**Background**

A maker of foundry cells needs a six-axis robot arm on its own floor stand, carrying an air lance. It reaches into a washing cabinet and blows castings dry. Today this is done by hand, in hot mist and grit. The maker is a machine builder who machines, welds and assembles in-house.

**Goals**

- Carry 16 kg, tool included, at 1.6 m from the first axis to the wrist centre. A full load's centre of mass lies up to 100 mm ahead of the flange and 50 mm off its axis.
- Withstand 400 N at the flange in an emergency stop.
- Ranges: axis 1 ±185°; axis 2 from 65° back to 125° forward of upright; axis 3 284° in all; axes 4 and 6 ±350°; axis 5 ±130°.
- Speeds: 156°/s on axes 1 to 3, 330°/s on axes 4 and 5, 615°/s on axis 6.
- Repeatability ±0.1 mm.
- Blow at least 1,000 l/min in all, with one jet's pressure adjustable by hand.
- Any axis can be re-zeroed without removing a cover.

**Constraints**

- 300 a year.
- Shoulder axis 850 to 1,050 mm above the floor, to suit the cabinet's opening.
- Anchored foot within 600 × 600 mm. Robot, stand and lance at most 360 kg.
- Tool face to ISO 9409-1-50-7-M6.
- IP65.
- Drives and 400 V supply are in a separate cabinet, which connects through one size 16B plug at the base.
- The lance's air arrives at 6 bar in three hoses of 14 mm, switched by the washing cabinet's valves.
- If the control fails, axes 1, 2, 3 and 5 must still be stopped mechanically.
- The shop's mills can't take a piece as long as 850 mm, or cut across a width of 500 mm.

The designer's answer:

**What the shoulder has to hold**

I start with the arm stretched level, because axis 2 sizes everything below it. I set the shoulder 190 mm ahead of axis 1, the lower arm at 680 mm, and the wrist centre 720 mm along a forearm that lies 130 mm above the elbow axis. Stretched, that gives 190 + 680 + √(720² + 130²) = 1,602 mm.

The payload's centre is then 1.67 m from the shoulder, so 16 kg asks for 262 N m. I estimate the lower arm at 32 kg, the elbow with its motors and tube at 29 kg, and the wrist at 12 kg. They add about 105, 235 and 165 N m, so axis 2 holds about 770 N m at rest.

A 3 kW motor of 9.5 N m, through a ratio of 121 at 85 % efficiency, gives 975 N m. A spring balancer would lower the holding torque, but the motor holds the arm without one, and a balancer would be one more thing to seal against grit. I leave it out. At 156°/s the motor turns 26 × 121 = 3,150 rpm, and it may run to 4,500. Axis 1 gets the same motor and cycloidal reducer. Axis 3 needs about 280 N m and gets 390 from a 1.2 kW motor.

On these three axes, angular-contact bearings inside the reducer carry the joint. At the shoulder, 21 M8 screws at a mean radius of 56 mm hold 21 × 25 kN × 0.12 × 0.056 m = 3.5 kN m by friction, against a peak of 2.45 kN m.

**Keeping motors out of the spray**

The wrist needs three more motors of 0.6 kW. Motors 5 and 6 could sit in the wrist. At almost 2 kg each and about 0.65 m farther out than at the elbow, they would add 25 N m at the shoulder, and put windings, plugs and a flexing cable where the water is. I put all three in a row above the elbow's axis, and nothing electric goes beyond the elbow.

The price is a mechanical drive train: three concentric shafts through the forearm, 26, 16 and 8 mm in diameter. The outer one turns the axis 4 reducer (ratio 67). The middle and inner ones end in mitre gears in the fork, and belts under the two side covers lead on to axis 5 (75) and axis 6 (41). The reducers come last, so play in gears and belts reaches the tool divided by 75 or 41. Motor 6 turns fastest, at 102.5 × 41 = 4,200 rpm, and may run to 6,000. Axes 4 and 5 add 55 rpm each, so the 8 mm shaft reaches 4,310. With 420 mm between its needle bearings it whirls at π/2 × 10.3 m²/s ÷ (0.42 m)² = 92 turns a second, or about 5,500 rpm, so the controller holds motor 6 to 4,400.

Axis 5 is the tightest in the wrist. The full payload asks 157 N × 0.263 m = 41 N m of the reducer's 60. If I put the 400 N at the load's centre and not at the flange, it asks 105 N m of 120. Axis 4 sees the same 41 N m against 90, and axis 6 sees 8 against 37.

Turning axis 4 or 5 also turns the shafts beyond it, so the controller must correct for that.

**More than a full turn at the base**

Axis 1 has 370° of range, and its buffer is met 3° beyond each end. A fixed peg and a dog give less than 360°. So the dog under the column drags a buffer along a track in the drum, until the buffer meets one of two gates that only the dog can pass. The buffer is a TPU pad between steel shoes. I estimate 520 J from arm, payload and rotor at full reach and speed, taken in about 20° with 18 kN at the end. That is still to be tested. It leaves out a motor that pushes on after a control fault: 2,450 N m over 20° would add about 855 J, more than the pad is sized for. Before release the pad must grow, or the stop circuit must be shown to cut the torque in time.

Axes 2, 3 and 5 stay under one turn and get plain polyurethane buffers.

The cables have the same problem. Motor and input gear fill the centre of axis 1, so nothing can pass there. Nine flex cables run in a 34 mm conduit that rolls round the pedestal inside the drum. They fill 59 % of its 29 mm bore, so each can slide. The conduit goes on unbroken up a slanted way into the junction box. From there the harness passes round the column, inside the lower arm, and past the elbow in a short free conduit.

**Iron below, aluminium above**

At 300 a year, sand castings suit these hollow bodies. Base, column and lower arm are ductile iron, where stiffness counts more than mass. Elbow housing, forearm tube, fork, fork covers and tilt body are aluminium A356, since their weight acts at the far end of the arm. Cast faces carry a few millimetres for machining, and the forms have draft.

The lower arm is a hollow box with walls from 7 mm. Taken as 100 × 54 mm with 7 mm walls at its waist, it sees about 50 MPa at axis 2's peak torque. With 700 mm between its axes, as in an even split with the forearm, it would be 861 mm long, and the mills can't take 850. So the forearm has 20 mm more and the lower arm 20 mm less, which makes it 841 mm long.

Flat covers, brackets and hoods are laser-cut steel, folded where needed. The stand is four 90 × 90 × 5 tubes between 20 mm plates, and the top plate is faced after welding. The foot plate, 520 × 500 mm, is too wide for the mills, but it only needs drilling and chamfering.

**Water, grit and air**

Seals alone would have to hold against every wash. I add purge air at 0.1 bar through drum, arm, elbow and forearm tube, so that leaks blow outward. A 0.8 mm orifice limits the supply to about 33 l/min, and a relief valve guards the housings if the regulator fails. The gear rooms have their own seals and grease plugs.

The lance is an aluminium bar with three nozzles, plus a head with two more. Each 2 mm nozzle passes about 250 l/min at 6 bar. One head nozzle is fed through a hand regulator on the tool. The hoses run outside, in two guides on the lower arm and a wrap over the elbow.

**Building and re-zeroing**

The column goes onto the base on the bench, because the carrier's screws enter from below. This unit is bolted to the stand, then come motors 1 and 2, the lower arm and the elbow. The wrist is built as one unit with its shafts and tube, and pushed into the elbow. The belts of motors 4 and 5 are laid in through the open top, and these motors are pulled sideways to tension them. The loom goes in without joints, and the motor plugs are fitted last.

For mastering, a 5 mm pin passes through a reamed hole in each of two links, on axes 1 to 5. On axis 6 it is a pointer over a notch.

**Check against the brief**

- Reach: met, 1,602 mm.
- Payload: met by the drives, on estimated masses. Axis 2 has the least reserve of the main axes, 770 of 975 N m.
- Emergency stop, 400 N: the drives hold it, closest on axis 5. Bearings and castings are to be tested.
- Speeds: met by ratio and motor speed. Acceleration is to be tested.
- Ranges: met by the bare robot. Missed on axes 1, 4 and 6 with the lance's hoses on: the robot's program must keep these within a quarter turn of the working pose. Axis 5 misses its range too, since near its ends the lance can meet the forearm. While the lance is on, the controller's own limits stop axes 1, 4 and 6 a quarter turn from the working pose. Axis 5's limit has still to be worked out, at every angle of axis 6, and set before release. A torn hose can hurt someone, so three air fuses go with the robot, one for the supply end of each hose; that the fuse stays open when the cabinet's valves fill the hose is to be tested. I ask the buyer whether blowing off needs more range than that leaves.
- Mechanical stops: fitted on all four axes, but not yet shown to be strong enough. Axis 1's pad is too small if the motor pushes on. For axes 2, 3 and 5, the energy that the buffers must take, motor included, has to be worked out and the buffers sized to it. Then all four are to be tested.
- Repeatability: to be tested. The long wrist drive is the likeliest source of error.
- Air: 5 × 250 = 1,250 l/min by calculation with the hand regulator fully open, to be tested with the hoses on.
- Re-zeroing: met, no cover comes off. Axis 6 is set by eye and is the coarsest.
- Shoulder height: met, 500 + 445 = 945 mm.
- Foot: met, 520 × 500 mm.
- Mass: about 321 kg estimated, to be weighed.
- Tool face and base plug: met, with seven M6 and a 6 mm pin on a 50 mm circle round a 31.5 mm centring bore, and one 16B connector for all cables from the drives' cabinet.
- IP65: to be tested. The long lip seal round the drum and the free conduit at the elbow are the places to watch.
- Shop limits: met, the lower arm is 841 mm long. The foot plate is only drilled and chamfered.

The model doesn't have the air fuses, which sit at the washing cabinet, or the controller's limits for the lance: its ranges are the bare robot's. Axis 5's limit for the lance has still to be worked out.

design.py (build123d, millimetres) builds the pieces and their assembly, and ends with product, the parts list, where each made piece names the folder of its shop programs. Its other words: bodies: what moves as one, the first standing still; joins: how the copies of a body hold; joints: a tree, each at 0 in the pose drawn; stops: copies that meet at the end of a range; couples: gears, screws, belts and cables; followers: pushed along until they touch; cables: drawn only; order: each copy with the way it comes from, and how far; show: about six seconds of the product at work; stands: false if it is held, hung or bolted down; mounted: what a wall, door or bench holds; pushed: stays until it is moved on; yearly: how many are made in a year; spec: the ratings, loads, sizes and flows of such a product; drives: what moves each axis; tools: tool points with their payload. Part 1 of 5:

FILE: design.py
"""Six-axis foundry robot for 16 kg at 1.6 m, on a welded stand, with an air lance on its flange."""
import math
from collections import defaultdict, namedtuple
from functools import cache

from build123d import *


# ---------------------------------------------------------------- outlines and machining features
# An outline is a list of corner circles (x, y, radius), anticlockwise, joined by tangents; a negative radius is hollow.
Side = namedtuple("Side", "name plane cuts")  # all that is machined from one direction; heights count from the plane
Skim = namedtuple("Skim", "name z span")  # an open flat face
Pocket = namedtuple("Pocket", "name outline top floor")
Rim = namedtuple("Rim", "name outline top floor width")  # the metal round an outline is taken away
BackFace = namedtuple("BackFace", "name outline z width cutter")  # a seat that is reached through its bore
SideFace = namedtuple("SideFace", "name points top floor")  # a tall upright face from one point to the other, with the metal on its right
Bore = namedtuple("Bore", "name d top floor at cored lead", defaults=((0, 0), 0, 0.5))  # a seat, with its lead-in
Holes = namedtuple("Holes", "name d points top depth through countersink", defaults=(True, 0))
Sinks = namedtuple("Sinks", "name d points top floor")
Taps = namedtuple("Taps", "name d points top depth through", defaults=(False,))
Reams = namedtuple("Reams", "name d points top depth through", defaults=(False,))
Break = namedtuple("Break", "name outline z opening", defaults=(False,))  # the edge of an outline, or of an opening, is chamfered
Keyseat = namedtuple("Keyseat", "name at top floor")  # for a parallel key that lies along x
Plate = namedtuple("Plate", "outline thickness openings")  # cut flat; openings are outlines
Folded = namedtuple("Folded", "corners z flaps")  # a flat polygon at a height, with flaps on its edges by their number
Flap = namedtuple("Flap", "depth up holes", defaults=(False, ()))  # holes: along the edge, from the bend's end, diameter

# Screws of the joints are class 12.9. All screws but those of the earth, and all plugs and fittings, are set with thread locker, which also seals the through holes.
PIPE = 9.73  # G1/8, for all air ports
PITCH = {3: 0.5, 4: 0.7, 5: 0.8, 6: 1, 8: 1.25, 10: 1.5, 16: 2, PIPE: 0.907}
TAP_DRILL = {3: 2.5, 4: 3.3, 5: 4.2, 6: 5, 8: 6.8, 10: 8.5, 16: 14, PIPE: 8.8}
CLEAR = {3: 3.4, 4: 4.5, 5: 5.5, 6: 6.6, 8: 9, 16: 18}
STOCK, SLIP, PRESS, TIGHT = 3, 0.03, 0.02, 0.01  # on cast faces; play of pilots and hubs; interference, and that of bearing seats
TAKE_UP = 0.75  # motors 4 and 5 shift so far each way, three times what their belts' centres scatter
CORNER_CORD, CORNER_GROOVE = 1.5, 2.1  # an O-ring in the chamfer round a spigot, squeezed by 18 %
EDGE_BREAK = 0.5  # on cut edges that a hand meets
CENTRE = [(0, 0)]


def polar(radius, angle):
    return radius * math.cos(math.radians(angle)), radius * math.sin(math.radians(angle))


def ring(pcd, count, start=0, at=(0, 0)):
    return [(at[0] + x, at[1] + y) for x, y in (polar(pcd / 2, start + 360 * k / count) for k in range(count))]


def grid(xs, ys):
    return [(x, y) for x in xs for y in ys]


def frame(x0, y0, x1, y1, r):
    return [(x0 + r, y0 + r, r), (x1 - r, y0 + r, r), (x1 - r, y1 - r, r), (x0 + r, y1 - r, r)]


def circles(d, points):
    return [[(x, y, d / 2)] for x, y in points]


def swung(points, angle, at=(0, 0)):
    """Points or corners, turned about the origin and moved to a place."""
    c, s = polar(1, angle)
    return [(at[0] + c * x - s * y, at[1] + s * x + c * y, *r) for x, y, *r in points]


def sector(inner, outer, start, end, r, back=0):
    """The outline of a part of a ring, with its corners rounded; its ends may stand back from their radii."""
    far, near = math.hypot(outer - r, 1), math.hypot(inner + r, 1)
    corner = lambda radius, angle, way: (*polar(radius, angle + way * math.degrees(math.asin((r + back) / radius))), r)
    return [corner(far, start, 1), (0, 0, outer), corner(far, end, -1), corner(near, end, -1), (0, 0, -inner), corner(near, start, 1)]


def widened(outline, by):
    return [(x, y, r + by) for x, y, r in outline]


def rounded(*corners):
    """The outline of a polygon whose corners (x, y, radius) are filleted."""
    outline = []
    for a, b, c in zip(corners[-1:] + corners[:-1], corners, corners[1:] + corners[:1]):
        u, v = (Vector(p[0] - b[0], p[1] - b[1]).normalized() for p in (a, c))
        centre = Vector(b[0], b[1]) + (u + v) * (b[2] / abs(u.cross(v).Z))
        outline.append((centre.X, centre.Y, math.copysign(b[2], v.cross(u).Z)))
    return outline


def course(outline, inset=0):
    """The arcs (start, end, centre, radius) of an outline drawn in by inset; straight lines lie between them."""
    rounds = [(x, y, r - inset) for x, y, r in outline]
    normals = [math.atan2(b[1] - a[1], b[0] - a[0]) - math.acos((a[2] - b[2]) / math.dist(a[:2], b[:2])) for a, b in zip(rounds, rounds[1:] + rounds[:1])]
    return [(*((x + r * math.cos(n), y + r * math.sin(n)) for n in (normals[k - 1], normals[k])), (x, y), r) for k, (x, y, r) in enumerate(rounds)]


def facing(way, origin, x_dir):
    ways = {"+X": (1, 0, 0), "-X": (-1, 0, 0), "+Y": (0, 1, 0), "-Y": (0, -1, 0), "+Z": (0, 0, 1), "-Z": (0, 0, -1)}
    return Plane(origin, ways[x_dir], ways[way])


def aimed(angle, at, y):
    """A plane through x, z at that y, which looks along an angle from x toward z."""
    x, z = polar(1, angle)
    return Plane((at[0], y, at[1]), (0, 1, 0), (x, 0, z))


# ---------------------------------------------------------------- axes
STAND_HEIGHT = 500
SHOULDER_X, SHOULDER_Z, LOWER_ARM, ELBOW_OFFSET, FOREARM, FLANGE_X = 190, 445, 680, 130, 720, 158
POSE = {"A1": 11, "A2": 0, "A3": 49, "A4": 13, "A5": -95, "A6": 57}  # from an upright lower arm and a level, straight forearm
LIMITS = {"A1": (-185, 185), "A2": (-65, 125), "A3": (-210, 74), "A4": (-350, 350), "A5": (-130, 130), "A6": (-350, 350)}  # the arm is stretched at A3 = -80
OVERRUN = 3  # the controller keeps the limits; so far beyond them, polyurethane buffers are met
STOPS = {axis: (LIMITS[axis][0] - OVERRUN, LIMITS[axis][1] + OVERRUN) for axis in ("A1", "A2", "A3", "A5")}
Buffer = namedtuple("Buffer", "d length edge stud stud_length")
BUFFERS = {"Front": Buffer(42, 56, 5, 8, 12), "Rear": Buffer(40, 25, 3, 8, 12), "Elbow": Buffer(32, 20, 3, 8, 12), "Tilt": Buffer(20, 8, 1, 5, 7)}
ZERO_PIN, ZERO_PIN_LENGTH, ZERO_KNOB = 5, 26, 22  # axes 1 to 5 are mastered where this pin passes through a reamed hole in each of their two links
RATIO = {"A1": 121, "A2": 121, "A3": 121, "A4": 67, "A5": 75, "A6": 41}

# ---------------------------------------------------------------- motors and reducers
Motor = namedtuple("Motor", "square body flange spigot pilot pcd screw shaft shaft_length key length plug seal cord shaft_seal", defaults=(0,))
MAIN_MOTOR = Motor(130, 118, 12, 110, 5, 145, 8, 22, 55, 6, 275, 23, 112, 2, 40)
ELBOW_MOTOR = Motor(110, 104, 11, 95, 5, 130, 8, 19, 50, 6, 193, 17, 97, 2, 35)
WRIST_MOTOR = Motor(60, 60, 7, 50, 3, 70, 5, 14, 30, 5, 146, 12, 54, 1.5)
MOTOR_SEAL = 7  # the shafts of motors 1 to 3 stand in their reducers' grease: each spigot holds a DIN 3760 seal so wide, with its lip toward the gear
SHAFT_SHOULDER = 1  # a motor shaft's shoulder stands so far proud of the spigot, and keeps its gear or pulley off the housing
Reducer = namedtuple("Reducer", "d flange pilot back nose nose_length out face pcd screw groups gear motor gear_seal")  # motor: from the seat back to the motor's
MAIN_REDUCER = Reducer(189, 20, 156, 24, 150, 48, 140, 56, 172, 8, ((61, 5, 17), (44, 2, 26)), 36, 56, 44)  # groups: radius, count, pitch angle
ELBOW_REDUCER = Reducer(150, 16, 120, 20, 114, 36, 104, 42, 136, 6, ((42, 3, 26), (25, 1, 0)), 30, 39, 35)
CASE_SCREWS, MOTOR_SEAT, END_SCREW_GRIP = 16, MAIN_REDUCER.motor, 15
Compact = namedtuple("Compact", "d flange pilot out face rollers seal case_screws out_screws dowels")
ROLL_REDUCER = Compact(104, 24, 72, 66, 28, 7, 19, ring(92, 16, 11.25), ring(52, 8, 22.5), ring(52, 1))
# The roll reducer keeps its own grease, since the forearm is dry: one more seal runs on its carrier's neck, and two on its hollow input.
ROLL_INPUT, ROLL_NECK, ROLL_SEAL, ROLL_ROOM = 36, 60, 4, (2, 21)  # the seals' tracks, their width, and the room between them
TILT_REDUCER = Compact(84, 5, 70, 54, 26, 5, 15, ring(77, 12, 15), ring(26, 8, 22.5), ring(35, 2, 90))
FLANGE_REDUCER = Compact(79, 32, 60, 50, 56, 20, 47, ring(70, 8, 22.5), ring(21, 6), ring(38, 1, 22.5))
FLANGE_INPUT, FLANGE_SEAL, FLANGE_BACK = 16, 4, 5  # a seal on its input keeps the flange reducer's grease: its track, its width, and the wall that holds it


def motor_screws(motor):
    return ring(motor.pcd, 4, 45)


def case_screws(reducer):
    return ring(reducer.pcd, CASE_SCREWS, 180 / CASE_SCREWS)


def carrier_screws(reducer):
    return [polar(r, 90 + 120 * g + pitch * (k - (n - 1) / 2)) for g in range(3) for r, n, pitch in reducer.groups for k in range(n)]


def carrier_seals(reducer):
    """The bores of two O-rings: the inner one keeps the grease from the screws' holes, the outer one keeps water out"""
    return reducer.gear_seal, reducer.out - 8


def carrier_dowel(reducer):
    return [(0, -reducer.out / 2 + 22)]


def reducer_seat(reducer, motor):
    return [Bore("reducer seat", reducer.pilot, 0, -reducer.back - 4, cored=motor.spigot - 2 * STOCK, lead=1),
            Taps("reducer case", reducer.screw, case_screws(reducer), 0, 17)]


def carrier_seat(reducer, top):
    return [Bore("carrier seat", reducer.out, top, top - 4), Reams("carrier dowel", 8, carrier_dowel(reducer), top - 4, 7)]


# ---------------------------------------------------------------- harness
# One loom without joints runs from the base to the motors' plugs, which are fitted after it is pulled in. It crosses axis 1 as nine flex cables in PUR jackets: a power cable
# each for motors 1 and 2, one for the arm, and a screened signal lead for each motor. In the junction box the jackets are cut back, so that the cores turn easily.
MAIN_POWER, ARM_POWER, SIGNAL_LEAD, SIGNAL_BUNDLE = 10, 12, 5, 15  # the six leads are bundled only at their clip
LOOP_CONDUIT, LOOP_BORE = 34, 29  # polyurethane robot conduit NW 29 for axis 1; the nine cables fill 59 % of it, and each can slide
CONDUIT, HARNESS = 26, 21  # corrugated conduit for motors 3 to 6, and its bore
END_SEAL, END_SEAL_LENGTH, END_SEAL_GRIP, END_SEAL_FOOT = 30, 32, 18, 6  # a potted fitting holds and shuts the last conduit's outer end, and keeps the purge air in
END_SEAL_MOUTH = Pos(0, -END_SEAL_LENGTH / 2, END_SEAL / 2 + 1) * Rot(-90, 0, 0)
STRAP, STRAP_WIDTH = 2, 20  # two-hole saddles


def strap_screws(d, angle=0, at=(0, 0)):
    return swung(ring(d + 20, 2), angle, at)


# ---------------------------------------------------------------- stand
STAND_TOP, STAND_FOOT, STAND_PLATE = frame(-197, -187, 197, 187, 5), frame(-260, -250, 260, 250, 20), 20
LEG, LEG_WALL, LEG_CORNER, LEGS = 90, 5, 8, grid((-138, 138), (-128, 128))
STAND_SEAT = STAND_PLATE - 1  # the top plate is faced after welding
LEG_LENGTH = STAND_HEIGHT - STAND_PLATE - STAND_SEAT
STAND_WINDOW, ANCHOR, ANCHORS = 200, 22, grid((-225, 225), (-215, 215))
FOOT_BOLTS, FOOT_DOWELS, EYES = grid((-143, 143), (-150, 150)), [(-160, 108), (160, -108)], grid((-172, 172), (-146, 146))
UNDERSIDE = facing("-Z", (0, 0, 0), "+X")
WINDOW_EDGE = Break("window", [(0, 0, STAND_WINDOW / 2)], 0, True)
TOP_EDGES = [Break("outside", STAND_TOP, 0), WINDOW_EDGE]
FOOT_EDGES = [Break("outside", STAND_FOOT, 0), WINDOW_EDGE, *(Break("anchor hole", [(x, y, ANCHOR / 2)], 0, True) for x, y in ANCHORS)]
STAND_SIDES = [Side("underside", UNDERSIDE, TOP_EDGES),
               Side("top", Plane.XY.offset(STAND_SEAT), [Skim("robot's seat", 0, (-200, -190, 200, 190)), Reams("dowels", 12, FOOT_DOWELS, 0, 10), *TOP_EDGES])]
STAND_FOOT_SIDES = [Side("underside", UNDERSIDE, FOOT_EDGES), Side("top", Plane.XY.offset(STAND_PLATE), FOOT_EDGES)]
STAND_FOOT_JIG = [Side("top", Plane.XY.offset(STAND_PLATE), [Holes("vents of the legs", 8.5, LEGS, 0, STAND_PLATE)])]
STAND_JIG = [Side("top", Plane.XY.offset(STAND_SEAT), [Taps("robot foot", 16, FOOT_BOLTS, 0, STAND_SEAT, True)])]

# ---------------------------------------------------------------- base
FOOT_X, FOOT_Y, FOOT, FOOT_CORNER = 190, 184, 18, 36
DRUM_R, DRUM_TOP, DRUM_WALL, DRUM_FLOOR = 172, 221, 14, 19
COLUMN_SEAT = DRUM_TOP + 2
PEDESTAL_R, PEDESTAL_WALL, PEDESTAL_TOP = 86, 14, COLUMN_SEAT - MAIN_REDUCER.face + 4  # its wall grows toward the floor, which feeds it
CARRIER_GRIP = 20  # metal under the heads of the large carriers' screws
GASKET, SQUEEZED, COVER = 1.5, 1.25, 3
RIM_SEAL, RIM_SEAL_SEAT = 328, 4  # its lip runs under the column and shuts the drum
HATCH = facing("-X", (-204, 0, 137), "-Y")  # reaches the cable loop
HATCH_COVER, HATCH_WINDOW, HATCH_SCREWS = frame(-54, -76, 54, 76, 12), frame(-33, -55, 33, 55, 10), grid((-44, 44), (-65, 0, 65))
TERMINAL = facing("+Y", (0, 275, 133), "-X")
TERMINAL_X = 88
TERMINAL_COVER, TERMINAL_WINDOW = frame(-80, -80, 80, 80, 10), frame(-61, -61, 61, 61, 6)
TERMINAL_SCREWS = [p for quarter in range(4) for p in swung(grid((70.5,), (-23.5, 23.5, 70.5)), 90 * quarter)]
CONNECTOR = facing("-X", (-TERMINAL_X, 222, 150), "-Y")  # size 16B housing, four M4 on 103 x 32
CONNECTOR_WINDOW, CONNECTOR_SCREWS = frame(-17, -41, 17, 41, 5), grid((-16, 16), (-51.5, 51.5))
PURGE, PURGE_INLET, PURGE_RELIEF = facing("+X", (TERMINAL_X, 222, 105), "+Z"), (80, 0), (80, -23)
PURGE_ORIFICE = 0.8  # ahead of the regulator
REGULATOR_FEET, REGULATOR_HALF, PORT_HEIGHT, TUBE_FITTING, UNION, UNION_D = [(-15, -15), (15, 15)], 18, 18, 16, 28, 16
BASE_EARTH, BASE_EARTH_SEAT, BUNDLE_CLIP, BOX_FLOOR = polar(116, 108), DRUM_FLOOR - 2, (54, 28), -88  # on the drum's floor, and in the terminal box
BOARD, BOARD_THICKNESS, BOARD_HOLES, STANDOFF = 112, 1.6, grid((-51, 51), (-51, 0, 51)), 10
# Stop of axis 1: a dog under the column drags a buffer along a greased track, until this meets one of two gates that only the dog can pass. The buffer is a pad of
# 55 Shore D between two steel shoes, and lies in one line with dog and gate. Its 116 cm3 take the 520 J of arm, payload and rotor at full reach and speed
# in a third of its length, 20 degrees, with 18 kN or 2.7 kN m at the end; the track leaves it room to swell so far
TRACK_R, TRACK_WIDTH, TRACK_FLOOR, TRACK_DEPTH, TRACK_CORNER = 149, 20, 169, 41, 8.5
DRAG_HALF, PAD_WIDTH, PAD_HEIGHT = 34, 17, 42
SHOE, SHOE_WIDTH, SHOE_HEIGHT, SHOE_SCREWS = 6, TRACK_WIDTH - 0.8, COLUMN_SEAT - 1 - TRACK_FLOOR, grid((0,), (-12, 12))
DOG, DOG_HALF, DOG_OUT = 10, 7.5, 40
DOG_FOOT, DOG_FOOT_R, DOG_FOOT_HALF, DOG_GRIP = 16, 146, 15.5, 7.5  # its foot is sunk in the column
GATE_HALF, GATE_SILL, GATE_SLOT, GATE_GRIP, GATE_DOWEL_DEPTH = 11, 12, DOG + 3, 5.5, 9
DRAG_TRAVEL = STOPS["A1"][1] - 180 + DOG_HALF + DRAG_HALF
GATE_ANGLE = DRAG_TRAVEL + DRAG_HALF + GATE_HALF
LEDGE_R, LEDGE_LOW, LEDGE_HALF = 134, 152, GATE_ANGLE + GATE_HALF + 2


def track_arc(width, half, r, middle=90, radius=TRACK_R, back=0):
    return sector(radius - width / 2, radius + width / 2, middle - half, middle + half, r, back)


def at_gates(points, middle):
    return [p for side in (-1, 1) for p in swung(points, middle - 90 + side * GATE_ANGLE)]


def block_sides(height, span, *cuts):
    """A piece that is milled from above, and then faced off its stock."""
    return [Side("top", Plane.XY.offset(height), [Skim("top", 0, span), *cuts]), Side("underside", facing("-Z", (0, 0, 0), "-X"), [Skim("underside", 0, span)])]


PAD_OUTLINE = track_arc(PAD_WIDTH, DRAG_HALF, 1, back=SHOE)
PAD_ENDS = [Plane(Rot(0, 0, side * DRAG_HALF) * facing(way, (side * SHOE, TRACK_R, PAD_HEIGHT / 2), x).location) for side, way, x in ((-1, "+X", "+Y"), (1, "-X", "-Y"))]
PAD_SIDES = block_sides(PAD_HEIGHT, (-86, 117, 86, 160), Rim("outside", PAD_OUTLINE, 0, -PAD_HEIGHT - 1, 26))
PAD_JIG = [Side("end", end, [Taps("shoe", 5, SHOE_SCREWS, 0, 13)]) for end in PAD_ENDS]
DOG_OUTLINE, DOG_SCREWS = track_arc(TRACK_WIDTH, DOG_FOOT_HALF, TRACK_CORNER, radius=DOG_FOOT_R), [polar(DOG_FOOT_R, 90 + side * 11.5) for side in (-1, 1)]
DOG_SIDES = block_sides(DOG_FOOT + DOG_OUT, (-43, 129, 43, 159), Rim("blade", track_arc(DOG, DOG_HALF, 1), 0, -DOG_OUT, 26), Rim("foot", DOG_OUTLINE, -DOG_OUT, -DOG_OUT - DOG_FOOT - 1, 11),
                        Sinks("screw seats", 14, DOG_SCREWS, -DOG_OUT, DOG_GRIP - DOG_FOOT - DOG_OUT), Holes("screws", CLEAR[8], DOG_SCREWS, DOG_GRIP - DOG_FOOT - DOG_OUT, DOG_GRIP))
GATE_OUTLINE, GATE_SCREWS, GATE_DOWEL = track_arc(TRACK_WIDTH - 0.2, GATE_HALF, 0.5), [polar(TRACK_R, 90 + side * 7.5) for side in (-1, 1)], [(0, TRACK_R)]  # the dowel takes the blow
GATE_SIDES = block_sides(TRACK_DEPTH, (-33, 134, 33, 162), Rim("outside", GATE_OUTLINE, 0, -TRACK_DEPTH - 1, 7),
                         Pocket("way of the dog", track_arc(GATE_SLOT, GATE_HALF + 4, 5.5), 0, GATE_SILL - TRACK_DEPTH),
                         Sinks("screw seats", 11, GATE_SCREWS, GATE_SILL - TRACK_DEPTH, GATE_GRIP - TRACK_DEPTH), Holes("screws", CLEAR[6], GATE_SCREWS, GATE_GRIP - TRACK_DEPTH, GATE_GRIP),
                         Reams("dowel", 12, GATE_DOWEL, GATE_SILL - TRACK_DEPTH, GATE_SILL, True))
# Cable loop of axis 1: its conduit is clipped to the drum's floor, rolls up in a bend of radius 78, glides back over a shelf to two holders under the column,
# and runs on, unbroken, up a slanted way into the junction box, so that no cable touches the iron
LOOP_LOW_R, LOOP_HIGH_R, LOOP_CLIP_R, LOOP_CLIPS, LOOP_BEND = 137, 113, 111, (65, 78), -33
LOOP_SHELF, LOOP_SHELF_SCREWS = sector(72, LEDGE_R - 2, 58, 188, 6), [polar(80, angle) for angle in range(69, 178, 36)]
LOOP_HOLDERS, HOLDER_DROP, HOLDER_WIDTH, HOLDER_GRIP = (100, 118), 28, 16, 4.5
TURN_ZERO = (0, -181)  # over the terminal box
BASE_SIDES = [
    Side("underside", UNDERSIDE, [Skim("foot", 0, (-FOOT_X, -FOOT_Y, FOOT_X, FOOT_Y))]),
    Side("holes of the underside", UNDERSIDE, [
        Holes("foot bolts", CLEAR[16], FOOT_BOLTS, 0, FOOT + 3),
        Reams("dowels", 12, [(x, -y) for x, y in FOOT_DOWELS], 0, 11),
        Sinks("seats of the carrier screws", 15, carrier_screws(MAIN_REDUCER), CARRIER_GRIP + 14 - PEDESTAL_TOP, CARRIER_GRIP + 4 - PEDESTAL_TOP)]),
    Side("top", facing("+Z", (0, 0, DRUM_TOP), "-X"), [
        Skim("rim", 0, (-DRUM_R - 10, -DRUM_R - 10, DRUM_R + 20, DRUM_R + 10)),
        Pocket("pedestal top", [(0, 0, PEDESTAL_R + 2)], PEDESTAL_TOP + STOCK - DRUM_TOP, PEDESTAL_TOP - DRUM_TOP),
        Bore("seat of the rim seal", RIM_SEAL, 0, -RIM_SEAL_SEAT, cored=2 * (DRUM_R - DRUM_WALL)),
        Holes("zero mark of axis 1", 3, [(195, 0)], 0, 5, False),
        Reams("mastering hole of axis 1", ZERO_PIN, [TURN_ZERO], 0, 10),
        Pocket("ledge beside the loop", sector(LEDGE_R - 24, LEDGE_R, -LEDGE_HALF - 6, LEDGE_HALF + 6, 11), TRACK_FLOOR + TRACK_DEPTH - DRUM_TOP, LEDGE_LOW - DRUM_TOP),
        Pocket("track of the buffer", track_arc(TRACK_WIDTH, LEDGE_HALF + 5, TRACK_CORNER, 0), -RIM_SEAL_SEAT, TRACK_FLOOR - DRUM_TOP),
        Reams("dowels of the gates", 12, at_gates(GATE_DOWEL, 0), TRACK_FLOOR - DRUM_TOP, GATE_DOWEL_DEPTH),
        *carrier_seat(MAIN_REDUCER, PEDESTAL_TOP - DRUM_TOP),
        Holes("carrier screws", CLEAR[8], carrier_screws(MAIN_REDUCER), PEDESTAL_TOP - 4 - DRUM_TOP, CARRIER_GRIP),
        Taps("grease drain", 10, CENTRE, PEDESTAL_TOP - 4 - DRUM_TOP, CARRIER_GRIP + 2, True),
        SideFace("hatch", grid((-HATCH.origin.X,), (62, -62)), 0, 44 - DRUM_TOP),
        SideFace("terminal box", grid((90, -90), (-TERMINAL.origin.Y,)), 0, 44 - DRUM_TOP)]),
    Side("seats on the foot", Plane.XY.offset(FOOT - 1), [Sinks("foot bolts", 28, FOOT_BOLTS, 5, 0), Sinks("eyes", 27, EYES, 5, 0),
                                                          Sinks("earth lug", 30, [BASE_EARTH], 5, BASE_EARTH_SEAT - FOOT + 1)])]
BASE_JIG = [Side("foot", Plane.XY.offset(FOOT - 1), [Taps("eyes", 10, EYES, 0, FOOT - 1, True)]),
            Side("hatch", HATCH, [Taps("cover", 5, HATCH_SCREWS, 0, 10)]),
            Side("terminal box", TERMINAL, [Taps("cover", 5, TERMINAL_SCREWS, 0, 10), Taps("clip", 4, [BUNDLE_CLIP], BOX_FLOOR, 8)]),
            Side("drum", Plane.XY, [Taps("loop clips", 6, [polar(LOOP_CLIP_R, angle) for angle in LOOP_CLIPS], DRUM_FLOOR, 12), Taps("earth screw", 5, [BASE_EARTH], BASE_EARTH_SEAT, 9),
                                    Taps("loop shelf", 4, LOOP_SHELF_SCREWS, PEDESTAL_TOP, 9), Taps("stop gates", 6, at_gates(GATE_SCREWS, 180), TRACK_FLOOR, TRACK_FLOOR - LEDGE_LOW, True)]),
            Side("purge air", PURGE, [Taps("regulator", 4, REGULATOR_FEET, 0, 11, True), Taps("air inlet and relief valve", PIPE, [PURGE_INLET, PURGE_RELIEF], 0, 11, True)]),
            Side("connector", CONNECTOR, [Taps("connector", 4, CONNECTOR_SCREWS, 0, 14, True)])]

# ---------------------------------------------------------------- column, with the base's heights
DISC_R, DISC_TOP, TUB_Y, LUG_TOP = 170, 245, 73, 262
SHOULDER_R, SHOULDER_Y = 105, -48
SHOULDER_SEAT = facing("-Y", (SHOULDER_X, SHOULDER_Y, SHOULDER_Z), "+X")
TURN_SEAT = facing("-Z", (0, 0, COLUMN_SEAT), "+X")
BOX_X, BOX_LENGTH, BOX_WIDTH, BOX_HEIGHT, BOX_WALL, BOX_CORNER, BOX_SLOPE = -148, 70, 80, 61, 3, 4, 18
BOX_SCREWS, BOX_EARTH = grid((-32, 32), (-49, 49)), (-22, 24)
RISER_ANGLE, RISER_SLOPE, RISER_LOW, RISER_HOLE = 145, 35, 203, LOOP_CONDUIT + 4  # the conduit's way up into the junction box leaves the loop on a tangent
RISER = Plane(Rot(0, 0, RISER_ANGLE) * Pos(LOOP_HIGH_R, 0, RISER_LOW) * Rot(RISER_SLOPE - 90, 0, 0))
WELL_FLOOR = COLUMN_SEAT + MOTOR_SEAT - 2
DRAIN = [(55, WELL_FLOOR + 2, 4), (55, 305, 4)]  # a slit in each cheek, and the leads' notch, drain the well below the seat of motor 1
BOX_FLANGE, BOX_LID = frame(-39, -57, 39, 57, 5), frame(-38, -41, 38, 41, BOX_CORNER)
BOX_RIM, BOX_WINDOW, BOX_LID_SCREWS = 6, frame(-26, -29, 26, 29, 12), grid((-29, 29), (-32, 32))
BOX_INSIDE = frame(BOX_WALL - BOX_LENGTH / 2, BOX_WALL - BOX_WIDTH / 2, BOX_LENGTH / 2 - BOX_WALL, BOX_WIDTH / 2 - BOX_WALL, 2)
BOX_PORT = 38  # height of the cable ways in the box's walls
BOX_JIG = [Side("conduit", facing("-Y", (0, -BOX_WIDTH / 2, BOX_PORT), "+X"), [Holes("conduit gland", 25, CENTRE, 0, BOX_WALL)]),
           Side("motor 1", facing("+X", (BOX_LENGTH / 2, 0, BOX_PORT), "+Y"), [Holes("grommets", 16, grid((-17, 17), (0,)), 0, BOX_WALL)]),
           Side("motor 2", facing("+Y", (0, BOX_WIDTH / 2, BOX_PORT), "-X"), [Holes("glands", 16, grid((-13, 13), (0,)), 0, BOX_WALL)])]
SADDLE_HEIGHT, SADDLE_PITCH = 22, 42
SADDLES = [Pos(-98, -117, LUG_TOP) * Rot(0, 0, -36), Pos(-44, -140, LUG_TOP) * Rot(0, 0, -14)]
SADDLE_SCREWS = [tuple((at * Pos(0, y)).position)[:2] for at in SADDLES for y in (-SADDLE_PITCH / 2, SADDLE_PITCH / 2)]
SADDLE_PLATE, SADDLE_OUTLINE = 6, rounded((-130, -135, 6), (-58, -172, 20), (-34, -174, 6), (-20, -112, 6), (-86, -86, 6))
ZERO_MARK, ZERO_SCREWS = facing("-X", (-187, 0, 243), "-Y"), grid((-28, 28), (4,))
ZERO_OUTLINE = rounded((-37, -17, 2), (-3, -17, 0.5), (0, -11, 0.5), (3, -17, 0.5), (37, -17, 2), (37, 17, 2), (-37, 17, 2))  # its notch shows by eye where axis 1 is mastered
PIN_HOLDER, FRONT_BUFFER = facing("-X", (98, -96, 350), "-Y"), facing("+X", (172, -96, 310), "+Y")  # the zero pin is parked in the stop's rear end
ANVIL_ANGLE, ANVIL_DRAFT = 144, 1.2  # the arm's rear buffer meets a face that lies at this angle about axis 2
ANVIL = rounded((69, 468, 3), (86, 468, 3), *swung([(104, -ANVIL_DRAFT, 3), (150, -ANVIL_DRAFT, 3)], ANVIL_ANGLE, (SHOULDER_X, SHOULDER_Z)))
SHOULDER_ZERO_R, SHOULDER_ZERO_ANGLE, EAR_Y, EAR = 121, 60, -33, 14
HOOD_SCREWS = [(-55, 356), (0, 390)]
# Lugs and stop are cast with draft and get milled seats
COLUMN_SIDES = [
    Side("underside", TURN_SEAT, [
        Skim("disc", 0, (-195, -195, DISC_R + 5, DISC_R + 10)),
        Pocket("seat of the stop dog", swung(widened(DOG_OUTLINE, SLIP), -90), 0, -DOG_FOOT), Taps("stop dog", 8, swung(DOG_SCREWS, -90), -DOG_FOOT, 15),
        Reams("mastering hole of axis 1", ZERO_PIN, [TURN_ZERO], 0, EAR, True), Taps("loop holders", 6, [polar(LOOP_HIGH_R, -angle) for angle in LOOP_HOLDERS], 0, 13.5),
        Pocket("seat of the zero plate", frame(ZERO_MARK.origin.X - 24, -72, ZERO_MARK.origin.X, 72, 11), 0, COLUMN_SEAT - LUG_TOP - 7),
        *reducer_seat(MAIN_REDUCER, MAIN_MOTOR),
        Bore("motor 1 spigot", MAIN_MOTOR.spigot, -MAIN_REDUCER.back - 4, -MOTOR_SEAT - STOCK - 1, cored=MAIN_MOTOR.spigot - 2 * STOCK),
        BackFace("motor 1 seat", frame(-66, -66, 66, 66, 33), -MOTOR_SEAT, 6, 65),
        Taps("motor 1", 8, motor_screws(MAIN_MOTOR), -MAIN_REDUCER.back - 4, MOTOR_SEAT - MAIN_REDUCER.back - 4, True)]),
    Side("shoulder", SHOULDER_SEAT, [
        Bore("reducer face", MAIN_REDUCER.d + 12, STOCK, 0, cored=MAIN_REDUCER.pilot - 2 * STOCK, lead=0),
        *reducer_seat(MAIN_REDUCER, MAIN_MOTOR),
        Bore("motor 2 spigot", MAIN_MOTOR.spigot, -MAIN_REDUCER.back - 4, -MOTOR_SEAT - STOCK - 1, cored=MAIN_MOTOR.spigot - 2 * STOCK),
        *(Pocket("buffer seat", frame(x - SHOULDER_X, z - SHOULDER_Z - half, x - SHOULDER_X + 26, z - SHOULDER_Z + half, 11), 73, 24)
          for x, z, half in ((PIN_HOLDER.origin.X - 26, PIN_HOLDER.origin.Z, 30), (FRONT_BUFFER.origin.X, FRONT_BUFFER.origin.Z, 40))),
        Reams("mastering hole of axis 2", ZERO_PIN, [polar(SHOULDER_ZERO_R, SHOULDER_ZERO_ANGLE)], SHOULDER_Y - EAR_Y, EAR, True)]),
    Side("motor 2", facing("+Y", (SHOULDER_X, SHOULDER_Y + MOTOR_SEAT, SHOULDER_Z), "-X"), [
        Bore("motor face", 176, STOCK + 1, 0, cored=MAIN_MOTOR.spigot, lead=0),
        Pocket("back of the mastering ear", swung(frame(SHOULDER_R + 2, -32, SHOULDER_R + 36, 32, 11), 180 - SHOULDER_ZERO_ANGLE), 0, EAR_Y + EAR - SHOULDER_Y - MOTOR_SEAT),
        Taps("motor 2", 8, motor_screws(MAIN_MOTOR), 0, 16)]),
    Side("lugs", Plane.XY.offset(LUG_TOP), [Pocket("seat of the junction box", frame(-203, -74, -108, 74, 11), 6, 0),
                                            Pocket("seat of the saddle plate", frame(-76, -182, -12, -94, 11), 5, -SADDLE_PLATE)])]
COLUMN_JIG = [Side("lugs", Plane.XY.offset(LUG_TOP), [Taps("junction box", 5, [(BOX_X + x, y) for x, y in BOX_SCREWS + [BOX_EARTH]], 0, 11),
                                                      Taps("saddle plate", 6, SADDLE_SCREWS[2:], -SADDLE_PLATE, 13)]),
              Side("zero mark", ZERO_MARK, [Taps("zero plate", 4, ZERO_SCREWS, 0, 9)]),
              Side("zero pin", PIN_HOLDER, [Holes("room for the pin", TAP_DRILL[8], CENTRE, 0, ZERO_PIN_LENGTH + 9, False), Taps("knob", 8, CENTRE, 0, 9)]),
              Side("front buffer", FRONT_BUFFER, [Taps("buffer", 8, CENTRE, 0, 14)]),
              Side("near cheek", facing("-Y", (0, -TUB_Y, 0), "+X"), [Taps("motor cover", 5, HOOD_SCREWS, 0, 6.5, True)]),
              Side("far cheek", facing("+Y", (0, TUB_Y, 0), "-X"), [Taps("motor cover", 5, [(-x, z) for x, z in HOOD_SCREWS], 0, 6.5, True)])]
COLUMN_OUTLETS = [  # the old grease leaves here when the reducers are filled
    Side("reducer 1", facing("+Y", (0, TUB_Y, 268), "-X"), [Taps("grease outlet", 8, CENTRE, 0.5, 19, True)]),
    Side("reducer 2", facing("+X", (SHOULDER_X + SHOULDER_R - 1, -20, SHOULDER_Z), "+Y"), [Holes("grease way", TAP_DRILL[8], CENTRE, 0, 34, False), Taps("grease outlet", 8, CENTRE, 0, 12)])]
SHEET, BEND = 2, 2  # hoods: thickness and inside radius
COVER_REAR, COVER_FRONT, COVER_Y, COVER_CHAMFER, COVER_LOW, COVER_TOP, COVER_FLAP = -107, 62, TUB_Y + SHEET, 30, 334, 584, 72
COVER_PLAN = rounded(*((x, y, BEND + SHEET) for x, y in [
    (COVER_REAR, COVER_CHAMFER - COVER_Y), (COVER_REAR + COVER_CHAMFER, -COVER_Y), (COVER_FRONT + 20, -COVER_Y),
    (COVER_FRONT + 20, COVER_Y), (COVER_REAR + COVER_CHAMFER, COVER_Y), (COVER_REAR, COVER_Y - COVER_CHAMFER)]))
COVER_SWEEP = ((-70, COVER_LOW), (COVER_FRONT, 480), 175)  # lower edge of the sides: from, to, radius
COVER_LID = Folded([(COVER_FRONT, -COVER_Y), (COVER_FRONT, COVER_Y), (COVER_REAR + COVER_CHAMFER, COVER_Y), (COVER_REAR, COVER_Y - COVER_CHAMFER),
                    (COVER_REAR, COVER_CHAMFER - COVER_Y), (COVER_REAR + COVER_CHAMFER, -COVER_Y)], COVER_TOP, {0: Flap(COVER_FLAP)})

# ---------------------------------------------------------------- lower arm, from axis 2
ARM_INNER, ARM_PARTING, ARM_OUTER, ARM_WALL = -78, -94, -132, 7
LOWER_HUB, UPPER_HUB, WAIST, HUB_RECESS, CHANNEL = 87, 74, 54, 18, 11
CHANNELS = [(0, 200, 22), (0, 410, 30)], [(0, 500, 31), (0, LOWER_ARM - 10, 48)]
ELBOW_Y = -54
ARM_WINDOWS, ARM_COVER = [(332, 382), (485, 535)], [(0, 342, 38), (0, 535, 38)]  # the cover's lower end stays clear of the motor cover's corner
ARM_COVER_SCREWS, ARM_COVER_SHEET, ARM_STRAP = grid((29, -29), (330, 405, 472, 540)), 2, (0, 422)
ARM_EARTH, ARM_EARTH_SEAT = (0, 528), -19  # on a boss under the cover
EXIT_Z, EXIT_SLANT, EXIT_WIDTH, EXIT_LENGTH = 357, 30, 32, 68
HARNESS_EXIT = [(0, EXIT_Z + side * (EXIT_LENGTH - EXIT_WIDTH) / 2, EXIT_WIDTH / 2) for side in (-1, 1)]
EXIT_WAY = Plane((0, EXIT_Z, -1), z_dir=(0, *polar(1, EXIT_SLANT)))
INLET_X, INLET_Z, INLET_SCREWS = 20, 116, grid((-17, 17), (-22, 22))
INLET_TOP = 24  # the arm's slot ends with the conduit elbow's opening, so that the gasket lies on iron all round
INLET_PORT = facing("-Y", (0, 0, 23), "+X")  # the harness passes through fitting and elbow along this line
HOSE, WRAP_D, CLAMPS, CLAMP_SCREWS, CLAMP_HOLES = 14, 40, [(10, 160), (-12, 454)], (9, 26), grid((44, 62, 80), (-30,))
CLAMP_OUTLINE, CLAMP_THICKNESS, CLAMP_GRIP = frame(0, -48, 102, 0, 4), 10, 48
CLAMP_JIG = [Side("top", Plane.XY.offset(CLAMP_THICKNESS), [Holes("hoses", HOSE + 1, CLAMP_HOLES, 0, CLAMP_THICKNESS)]),
             Side("edge", facing("-Y", (0, -CLAMP_GRIP, CLAMP_THICKNESS / 2), "+X"), [Holes("screws", CLEAR[5], grid(CLAMP_SCREWS, (0,)), 0, CLAMP_GRIP)])]
UPPER_GRIP, GREASE_POCKET = 12, 6
# Stops of axis 2: a nose on the arm's front edge meets the front buffer squarely; a lug on its inner side carries the rear buffer
NOSE_FACE = FRONT_BUFFER.origin.X + BUFFERS["Front"].length - SHOULDER_X
ARM_NOSE, ARM_NOSE_Y = rounded(*swung([(NOSE_FACE, -85, 4), (NOSE_FACE, -160, 5)], STOPS["A2"][1]), (42, 215, 4)), -118
REAR_R, REAR_Y, REAR_ANGLE = 128, -56, ANVIL_ANGLE + STOPS["A2"][0]
REAR_BUFFER = aimed(REAR_ANGLE + 90, *swung([(REAR_R, -BUFFERS["Rear"].length)], REAR_ANGLE), REAR_Y)
ARM_LUG, ARM_LUG_HEIGHT = rounded(*swung([(109, -21, 3), (109, -36, 3), (150, -65, 6), (150, -21, 3)], REAR_ANGLE)), 42
# Stops of axis 3: two buffers on a lug of the elbow housing meet the arm's edges, so far below the axis and so far from the middle
STRIKE_DOWN, STRIKE_OUT, NECK_ANGLE, ELBOW_ZERO_R, ARM_EAR = 139, 57, 90 + sum(STOPS["A3"]) / 2, 92, 18
HUBS = [(MAIN_REDUCER, 0, ARM_INNER - SHOULDER_Y + MAIN_REDUCER.face, CARRIER_GRIP),  # reducer, height, depth of its seat, metal under the screws' heads
        (ELBOW_REDUCER, LOWER_ARM, ARM_INNER - ELBOW_Y + ELBOW_REDUCER.face, UPPER_GRIP)]
ARM_INSIDE, ARM_OUTSIDE, ARM_THICKNESS = facing("+Y", (0, ARM_INNER, 0), "-X"), facing("-Y", (0, ARM_OUTER, 0), "+X"), ARM_INNER - ARM_OUTER


def hub_bores(reducer, z, depth, grip):
    return [Bore("room for the reducer", reducer.nose + 3, 0, 4 - depth, (0, z), reducer.out - 16, 1), Bore("carrier seat", reducer.out, 4 - depth, -depth, (0, z), 24)]


def hub_sinks(reducer, z, depth, grip):
    floor = depth + grip - ARM_THICKNESS
    return Sinks("carrier screws", 14, [(x, y + z) for x, y in carrier_screws(reducer)], floor + 8, floor)


def hub_holes(reducer, z, depth, grip):
    screws, dowel = ([(x, y + z) for x, y in points] for points in (carrier_screws(reducer), carrier_dowel(reducer)))
    return [Reams("carrier dowel", 8, dowel, -depth, 7), Holes("carrier screws", CLEAR[8], screws, -depth, grip),
            Taps("grease plug", 10, [(0, z)], -depth - GREASE_POCKET, ARM_THICKNESS - depth - GREASE_POCKET, True)]


ARM_SIDES = [
    Side("outer side", ARM_OUTSIDE, [hub_sinks(*hub) for hub in HUBS]),
    Side("inner side", ARM_INSIDE, [
        *(cut for hub in HUBS for cut in hub_bores(*hub)), Pocket("seat of the earth lug", [(*ARM_EARTH, 12)], ARM_EARTH_SEAT + STOCK - 1, ARM_EARTH_SEAT),
        Pocket("buffer seat", swung(frame(REAR_R - 34, -1, REAR_R + 36, BUFFERS["Rear"].length, 11), 180 - REAR_ANGLE), ARM_LUG_HEIGHT, 1)])]
ARM_JIG = [Side("inner side", ARM_INSIDE, [*(cut for hub in HUBS for cut in hub_holes(*hub)), Taps("cover", 4, ARM_COVER_SCREWS, 0, ARM_WALL, True),
                                           Taps("conduit strap", 5, strap_screws(CONDUIT, 0, ARM_STRAP), 0, ARM_WALL, True), Taps("earth screw", 5, [ARM_EARTH], ARM_EARTH_SEAT, 9),
                                           Reams("mastering hole of axis 2", ZERO_PIN, [polar(SHOULDER_ZERO_R, 180 - SHOULDER_ZERO_ANGLE)], ARM_LUG_HEIGHT, 10),
                                           Reams("mastering hole of axis 3", ZERO_PIN, swung([(ELBOW_ZERO_R, 0)], 180 - NECK_ANGLE, (0, LOWER_ARM)), 0, ARM_EAR, True)]),
           Side("rear buffer", REAR_BUFFER, [Taps("buffer", 8, CENTRE, 0, 14)]),
           Side("outer side", ARM_OUTSIDE, [Taps("conduit elbow", 5, [(INLET_X + x, INLET_Z + z) for x, z in INLET_SCREWS], 0, 9),
                                            Taps("hose guides", 5, [(x + dx, z) for x, z in CLAMPS for dx in CLAMP_SCREWS], 0, 9)])]

# ---------------------------------------------------------------- elbow housing, from axis 3; x along the forearm
ELBOW_R, GEARBOX_X, TUBE_X, GEARBOX_TOP = 76, 142, 250, ELBOW_OFFSET + 63
ELBOW_SEAT = facing("-Y", (0, ELBOW_Y, 0), "+X")
MOTOR_PITCH, SPACER, SPACER_SPIGOT, TUBE_SPIGOT, SPIGOT_LENGTH = 65, 44, 11, 80, 5
MOTOR_WALL = facing("-X", (GEARBOX_X, 0, ELBOW_OFFSET), "-Y")
WRIST_MOTORS = {"A6": 0, "A5": MOTOR_PITCH, "A4": 2 * MOTOR_PITCH}
# Motors 4 and 5 float on M4 screws, and are pulled to 220 and 130 N before these are tightened: at peak and brake torque their belts carry 197 and 112 N.
BELT_MOTORS = [(-WRIST_MOTORS[axis], 0) for axis in ("A5", "A4")]
TUBE_PCD, SHAFT_BEARING_X = 99, 228
TUBE_DOWEL_DEPTH = 9  # a dowel at the top of the screws' circle clocks the tube, which has a mastering hole of axis 4
LID, LID_PLATE, LID_NEAR, LID_FAR = facing("+Z", (GEARBOX_X, 0, GEARBOX_TOP), "+X"), 6, -35, 147  # it lies over both belts, from end to end
LID_COVER = rounded((1, LID_NEAR, 6), (84, LID_NEAR, 6), (84, 5, 40), (68, LID_FAR, 6), (1, LID_FAR, 6))
LID_WINDOW = rounded((15, LID_NEAR + 14, 8), (70, LID_NEAR + 14, 8), (70, 4, 26), (55, LID_FAR - 14, 8), (15, LID_FAR - 14, 8))
LID_SCREWS = [(x, y) for y, front in zip(range(LID_NEAR + 7, LID_FAR, 42), (77, 76, 71, 66.5, 62)) for x in (8, front)]
WRAP_STRAP, WRAP_ANGLE = (41, 52), -50
HOOD_REAR, HOOD_FRONT, HOOD_NEAR, HOOD_FAR, HOOD_TOP = -52, GEARBOX_X - BEND - SHEET, -31, 161, 32  # from axis 4
HOOD_TAB, TAB_SCREWS = (-22, 100), grid((12, -32, -88), (45,))
HOOD = Folded([(HOOD_REAR, HOOD_FAR - 2), (HOOD_REAR, HOOD_NEAR + 2), (HOOD_REAR + 2, HOOD_NEAR), (HOOD_FRONT - 3, HOOD_NEAR), (HOOD_FRONT - 3, HOOD_TAB[0]),
               (HOOD_FRONT, HOOD_TAB[0]), (HOOD_FRONT, HOOD_TAB[1]), (HOOD_FRONT - 3, HOOD_TAB[1]), (HOOD_FRONT - 3, HOOD_FAR), (HOOD_REAR + 2, HOOD_FAR)], HOOD_TOP,
              {0: Flap(80), 2: Flap(62), 8: Flap(62), 5: Flap(18, True, [(-y - HOOD_TAB[0], z - HOOD_TOP - SHEET - BEND, 5) for y, z in TAB_SCREWS])})
ELBOW_BACK = facing("+Y", (0, ELBOW_Y + ELBOW_REDUCER.motor, 0), "-X")
CASING_HALF, CASING_LENGTH, CASING_TAB, CASING_SCREWS = 54, 205, 28, grid((69,), (-15, 15))
POST, POST_LENGTH, POSTS = 12, CASING_LENGTH + BEND - ELBOW_MOTOR.flange, motor_screws(ELBOW_MOTOR)[1:3]  # two long nuts of motor 3 carry the cover's far end; a socket takes them behind the motor
POST_JIG = [Side("motor end", facing("-Z", (0, 0, 0), "+X"), [Taps("stud", 8, CENTRE, 0, 14)]), Side("cover end", Plane.XY.offset(POST_LENGTH), [Taps("cover", 5, CENTRE, 0, 9)])]
CASING = Folded([(BEND + SHEET, CASING_TAB), (BEND + SHEET, -CASING_TAB), (6, -CASING_TAB), (6, -CASING_HALF), (CASING_LENGTH - 2, -CASING_HALF), (CASING_LENGTH, 2 - CASING_HALF),
                 (CASING_LENGTH, CASING_HALF - 2), (CASING_LENGTH - 2, CASING_HALF), (6, CASING_HALF), (6, CASING_TAB)], CASING_HALF + BEND,
                {0: Flap(14, True, [(CASING_TAB - z, x - CASING_HALF - 2 * BEND - SHEET, 5) for x, z in CASING_SCREWS]), 3: Flap(100),
                 5: Flap(108, False, [(CASING_HALF - 2 + z, CASING_HALF - x, 6) for x, z in POSTS]), 7: Flap(140)})
ELBOW_PURGE = facing("-X", (86.4, 16, 36), "-Z")
OUTLET_ANGLE = 255
ELBOW_OUTLET = aimed(OUTLET_ANGLE, polar(ELBOW_R - 0.5, OUTLET_ANGLE), -27)
BRACKET, BRACKET_PLATE, BRACKET_SCREWS, BRACKET_STRAP = facing("-X", (1.5 - ELBOW_R, 0, 0), "+Y"), 6, grid((-23,), (-7.5, 7.5)), (25, 0)
BRACKET_OUTLINE = rounded((-32, -16, 3), (12, -33, 6), (36, -33, 3), (36, 33, 3), (12, 33, 6), (-32, 16, 3))
ELBOW_LUG, ELBOW_LUG_Y = rounded(*swung([(138, -9, 5), (171, -32, 6), (188, -22, 8), (188, 22, 8), (171, 32, 6), (138, 9, 5)], NECK_ANGLE)), ARM_PARTING - 16

ELBOW_SEATS = [(stop, side * (STRIKE_OUT + BUFFERS["Elbow"].length)) for stop, side in zip(STOPS["A3"], (-1, 1))]  # angle of the arm, and the seat's place across it
ELBOW_BUFFERS = [aimed(stop + 180 * (x > 0), *swung([(x, -STRIKE_DOWN)], stop), ARM_PARTING) for stop, x in ELBOW_SEATS]
LUG_END, LOCK_SCREWS = facing("-Y", (0, ELBOW_LUG_Y, 0), "+X"), [tuple(seat.offset(-8).origin)[::2] for seat in ELBOW_BUFFERS]  # they bear on the buffers' studs
DISTRIBUTOR, DISTRIBUTOR_SCREWS = facing("+Y", (124, 46, 42), "-X"), [(15, -12), (-13, 12)]
ELBOW_SIDES = [
    Side("reducer side", ELBOW_SEAT, [
        Bore("reducer face", ELBOW_REDUCER.d + 6, STOCK, 0, cored=ELBOW_REDUCER.pilot - 2 * STOCK, lead=0),
        *reducer_seat(ELBOW_REDUCER, ELBOW_MOTOR),
        Bore("motor 3 spigot", ELBOW_MOTOR.spigot, -ELBOW_REDUCER.back - 4, -ELBOW_REDUCER.motor - STOCK - 1, cored=ELBOW_MOTOR.spigot - 2 * STOCK, lead=0),
        BackFace("motor 3 seat", [(0, 0, ELBOW_R + 2)], -ELBOW_REDUCER.motor, 5, 88),
        *(Pocket("buffer seat", swung(frame(x - 26 * (x > 0), -STRIKE_DOWN - 36, x + 26 * (x < 0), 36 - STRIKE_DOWN, 11), stop), ELBOW_Y - ELBOW_LUG_Y, 18) for stop, x in ELBOW_SEATS),
        Reams("mastering hole of axis 3", ZERO_PIN, [polar(ELBOW_ZERO_R, NECK_ANGLE)], ELBOW_Y - ARM_INNER - 3, 10)]),
    Side("motor wall", MOTOR_WALL, [
        Pocket("motor face", frame(-182, -34, 70, 76, 11), 7, 0),
        Pocket("seat of the conduit bracket", frame(2, -ELBOW_OFFSET - 28, 44, 28 - ELBOW_OFFSET, 11), GEARBOX_X + ELBOW_R, GEARBOX_X - BRACKET.origin.X),
        Bore("spacer spigot", WRIST_MOTOR.spigot, 0, -13, cored=WRIST_MOTOR.spigot - 2 * STOCK, lead=CORNER_GROOVE),
        *(Bore("room for a motor's spigot", WRIST_MOTOR.spigot + 2 * TAKE_UP, 0, -13, at, WRIST_MOTOR.spigot - 2 * STOCK) for at in BELT_MOTORS)]),
    Side("front", facing("+X", (TUBE_X, 0, ELBOW_OFFSET), "+Y"), [
        Skim("tube face", 0, (-62, -62, 62, 62)),
        Bore("tube spigot", TUBE_SPIGOT, 0, -SPIGOT_LENGTH - 1, cored=40, lead=CORNER_GROOVE),
        Bore("bearing 6005", 47, -SPIGOT_LENGTH - 1, SHAFT_BEARING_X - 1 - TUBE_X, cored=40, lead=1),  # its outer ring slides in with the wrist, and floats
        Taps("tube", 8, ring(TUBE_PCD, 4, 45), 0, 18), Reams("tube dowel", 6, ring(TUBE_PCD, 1, 90), 0, TUBE_DOWEL_DEPTH)]),
    Side("top", LID, [Skim("cover face", 0, (-8, LID_NEAR - 5, 90, LID_FAR + 5)), Taps("cover", 4, LID_SCREWS, 0, 10)])]
ELBOW_JIG = [Side("motor 3", ELBOW_BACK, [Taps("motor 3", 8, motor_screws(ELBOW_MOTOR), 0, 16), Taps("motor cover", 4, CASING_SCREWS, 0, 8)]),
             Side("motor wall", MOTOR_WALL, [Taps("motor 6", 5, motor_screws(WRIST_MOTOR), 0, 11, True), Taps("hood", 4, TAB_SCREWS, 0, 8),
                                             Taps("motors 4 and 5", 4, [p for at in BELT_MOTORS for p in ring(WRIST_MOTOR.pcd, 4, 45, at)], 0, 11, True)]),
             Side("distributor", DISTRIBUTOR, [Taps("distributor", 5, DISTRIBUTOR_SCREWS, 0, 10)]), Side("purge air", ELBOW_PURGE, [Taps("air inlet", PIPE, CENTRE, 0, 14, True)]),
             Side("conduit bracket", BRACKET, [Taps("bracket", 5, BRACKET_SCREWS, 0, 12)]),
             *(Side("buffer", seat, [Taps("buffer", 8, CENTRE, 0, 13)]) for seat in ELBOW_BUFFERS), Side("lug", LUG_END, [Taps("lock screws", 5, LOCK_SCREWS, 0, 13, True)]),
             Side("reducer 3", ELBOW_OUTLET, [Holes("grease way", TAP_DRILL[8], CENTRE, 0, 29), Taps("grease outlet", 8, CENTRE, 0, 12)])]
SPACER_OUTLINE = frame(*(k * WRIST_MOTOR.square / 2 for k in (-1, -1, 1, 1)), 3)
SPACER_SIDES = [
    Side("motor end", facing("-Z", (0, 0, -SPACER), "+X"), [
        Skim("end", 0, (-33, -33, 33, 33)), Rim("outside", SPACER_OUTLINE, 0, -SPACER - 1, 6),
        Bore("room for the coupling", 40, 0, -SPACER - 3, lead=0), Bore("motor spigot", WRIST_MOTOR.spigot, 0, -4, cored=40)]),
    Side("spigot end", Plane.XY.offset(SPACER_SPIGOT), [
        Skim("end", 0, (-33, -33, 33, 33)), Rim("spigot", [(0, 0, (WRIST_MOTOR.spigot - SLIP) / 2)], 0, -SPACER_SPIGOT, 24),
        Bore("bearing 6802", 24, 0, 2 - SPACER_SPIGOT), Holes("screws", CLEAR[5], motor_screws(WRIST_MOTOR), -SPACER_SPIGOT, SPACER)])]
SPACER_JIG = [Side("key hole", facing("+X", (WRIST_MOTOR.square / 2, 0, -7), "+Y"), [Taps("plug over the coupling's screw", 8, CENTRE, 0, 11, True)])]

# ---------------------------------------------------------------- forearm tube, from its rear face
TUBE_LENGTH, COLLAR_R, COLLAR, TUBE_R, TUBE_BORE, TUBE_FLANGE, COLLAR_GRIP = 250, 59, 30, 39, 64, 9, 15
TUBE_REAR = [((TUBE_SPIGOT - SLIP) / 2 - 0.5, -SPIGOT_LENGTH), ((TUBE_SPIGOT - SLIP) / 2, 0.5 - SPIGOT_LENGTH), ((TUBE_SPIGOT - SLIP) / 2, 0), (COLLAR_R - 1, 0), (COLLAR_R, 1)]
TUBE_FRONT = [(ROLL_REDUCER.d / 2 - 0.5, TUBE_LENGTH), (ROLL_REDUCER.d / 2, TUBE_LENGTH - 0.5)]
TUBE_PILOT = [(ROLL_REDUCER.pilot / 2 + 0.5, TUBE_LENGTH), (ROLL_REDUCER.pilot / 2, TUBE_LENGTH - 0.5), (ROLL_REDUCER.pilot / 2, TUBE_LENGTH - 5)]
TUBE_CLOCK, TUBE_PLUGS = 45, ((94, 40.3), (201, 38.6))  # the collar's screws lie on the diagonals; two plugs close spare holes for hose clips: place, radius
TUBE_SIDES = [Side("front", Plane.XY.offset(TUBE_LENGTH), [Holes("reducer screws", CLEAR[5], ROLL_REDUCER.case_screws, 0, TUBE_FLANGE)]),
              *(Side("notch", facing(way, (0, 0, 0), "+Z").offset(COLLAR_R), [Pocket("screw notch", frame(COLLAR_GRIP, -11, 88, 11, 4.2), 0, -17)])
                for way in ("+X", "+Y", "-X", "-Y")),
              Side("rear", facing("-Z", (0, 0, 0), "+X"), [Holes("collar screws", CLEAR[8], ring(TUBE_PCD, 4), 0, COLLAR_GRIP), Reams("dowel", 6, ring(TUBE_PCD, 1, TUBE_CLOCK), 0, 6)])]
TUBE_JIG = [*(Side("plug", Plane(Rot(0, 0, 117 - TUBE_CLOCK) * facing("+X", (r, 0, z), "+Y").location), [Taps("plug", 8, CENTRE, 0, 9, True)]) for z, r in TUBE_PLUGS),
            Side("flange", Plane(Rot(0, 0, 180 - TUBE_CLOCK) * facing("+X", (ROLL_REDUCER.d / 2, 0, TUBE_LENGTH - TUBE_FLANGE / 2), "+Y").location),
                 [Reams("mastering hole of axis 4", ZERO_PIN, CENTRE, 0, 6)])]

# ---------------------------------------------------------------- wrist, from its centre; z is axis 5
CHEEK_R, CHEEK_Z, GAP, NECK_R = 48, 54, 42, 51
NECK_X = TUBE_X + TUBE_LENGTH + ROLL_REDUCER.face - 3 - FOREARM
FORK_OUTLINE = [(-149, -24, 24), (0, 0, CHEEK_R), (-149, 24, 24)]
APEX = {"A5": -134, "A6": -99}  # where the lay shafts cross the forearm's axis
CAP_HEIGHT, CAP_WALL, CAP_EDGE, CAP_GRIP, CAP_SCREWS = 30, 4, 17, 17.5, grid((-34, -108), (-39, 39)) + grid((-158,), (-32, 32))
CUP_D, CUP_FOOT, CUP_FLANGE, CUP_TOP, CUP_PCD = 35, 30, 52, 60, 44
SEAL_TRACK, CUP_SEAL, CUP_CORD = 13, 7, 1  # a shaft seal between each cup's bearings, and an O-ring under its flange, keep the gears' grease from the belts
TILT_R, TILT_Z, NOSE_X, SUPPORT_WIDTH, SUPPORT_SEAL = 41, 40.5, 84, 7, 4
STEADY_X = -78.5  # a small bearing carries the inner shaft beyond its gear
MITRE_MODULE, MITRE_TEETH, MITRE_FACE, MITRE_TOE, MITRE_SCREW = 1.5, 20, 6, 11, 24
FLANGE_D, FLANGE_LENGTH, FLANGE_BORE, FLANGE_BORE_DEPTH = 63, 21, 31.5, 11  # ISO 9409-1-50-7-M6
FLANGE_PIN, *FLANGE_SCREWS = ring(50, 8, 90)
SCOOP = STOPS["A5"][1] + 4  # the fork's throat is scooped at this angle; the buffers on the tilt body's nose meet it before any metal does
TILT_BUFFERS = [facing(way, (72, y, 0), "+X") for way, y in (("+Y", 38), ("-Y", -38))]
# Each wrist belt is tensioned to 90 N a strand by an idler on its back, which slides across the fork
IDLERS, IDLER_D, IDLER_WIDTH, IDLER_TRAVEL = {"A5": (-70, 19.6), "A6": (-52, 21.3)}, 28, 11, 2.5
SLIDE, SLIDE_OUTLINE, SLIDE_SCREWS = 6, frame(-8, -56, 8, 9, 5), [(0, -27), (0, -45)]
TILT_ZERO = (CHEEK_R + ZERO_KNOB / 2 + 3, 0)  # here the zero pin's knob passes the fork's cover
ROLL_ZERO = (TUBE_X + TUBE_LENGTH - TUBE_FLANGE / 2 - FOREARM, 0)
ZERO_BLOCK, ZERO_BLOCK_SCREWS = 12, grid((-181,), (-8, 8))  # on the neck: it reaches back over the tube's flange
ZERO_BLOCK_DOWELS, ZERO_DOWEL_DEPTH = grid((-189.5,), (-9, 9)), 6
ZERO_BLOCK_OUTLINE = [(*ROLL_ZERO, 7), *frame(-196, -14, -176, 14, 3)]


def cup_face(x=0, top=0):
    return [Pocket("seat of the cup's O-ring", [(x, 0, CUP_D / 2 + 1.4 * CUP_CORD)], top, top - 0.8 * CUP_CORD), Taps("bearing cup", 4, ring(CUP_PCD, 4, 45, (x, 0)), top, 7.5)]


def cup_seat(axis):
    return [*cup_face(APEX[axis]), Bore("bearing cup", CUP_D, -0.8 * CUP_CORD, -34, (APEX[axis], 0), 28, 0.3), Taps("idler slide", 4, swung(SLIDE_SCREWS, 0, IDLERS[axis]), 0, 7.5)]
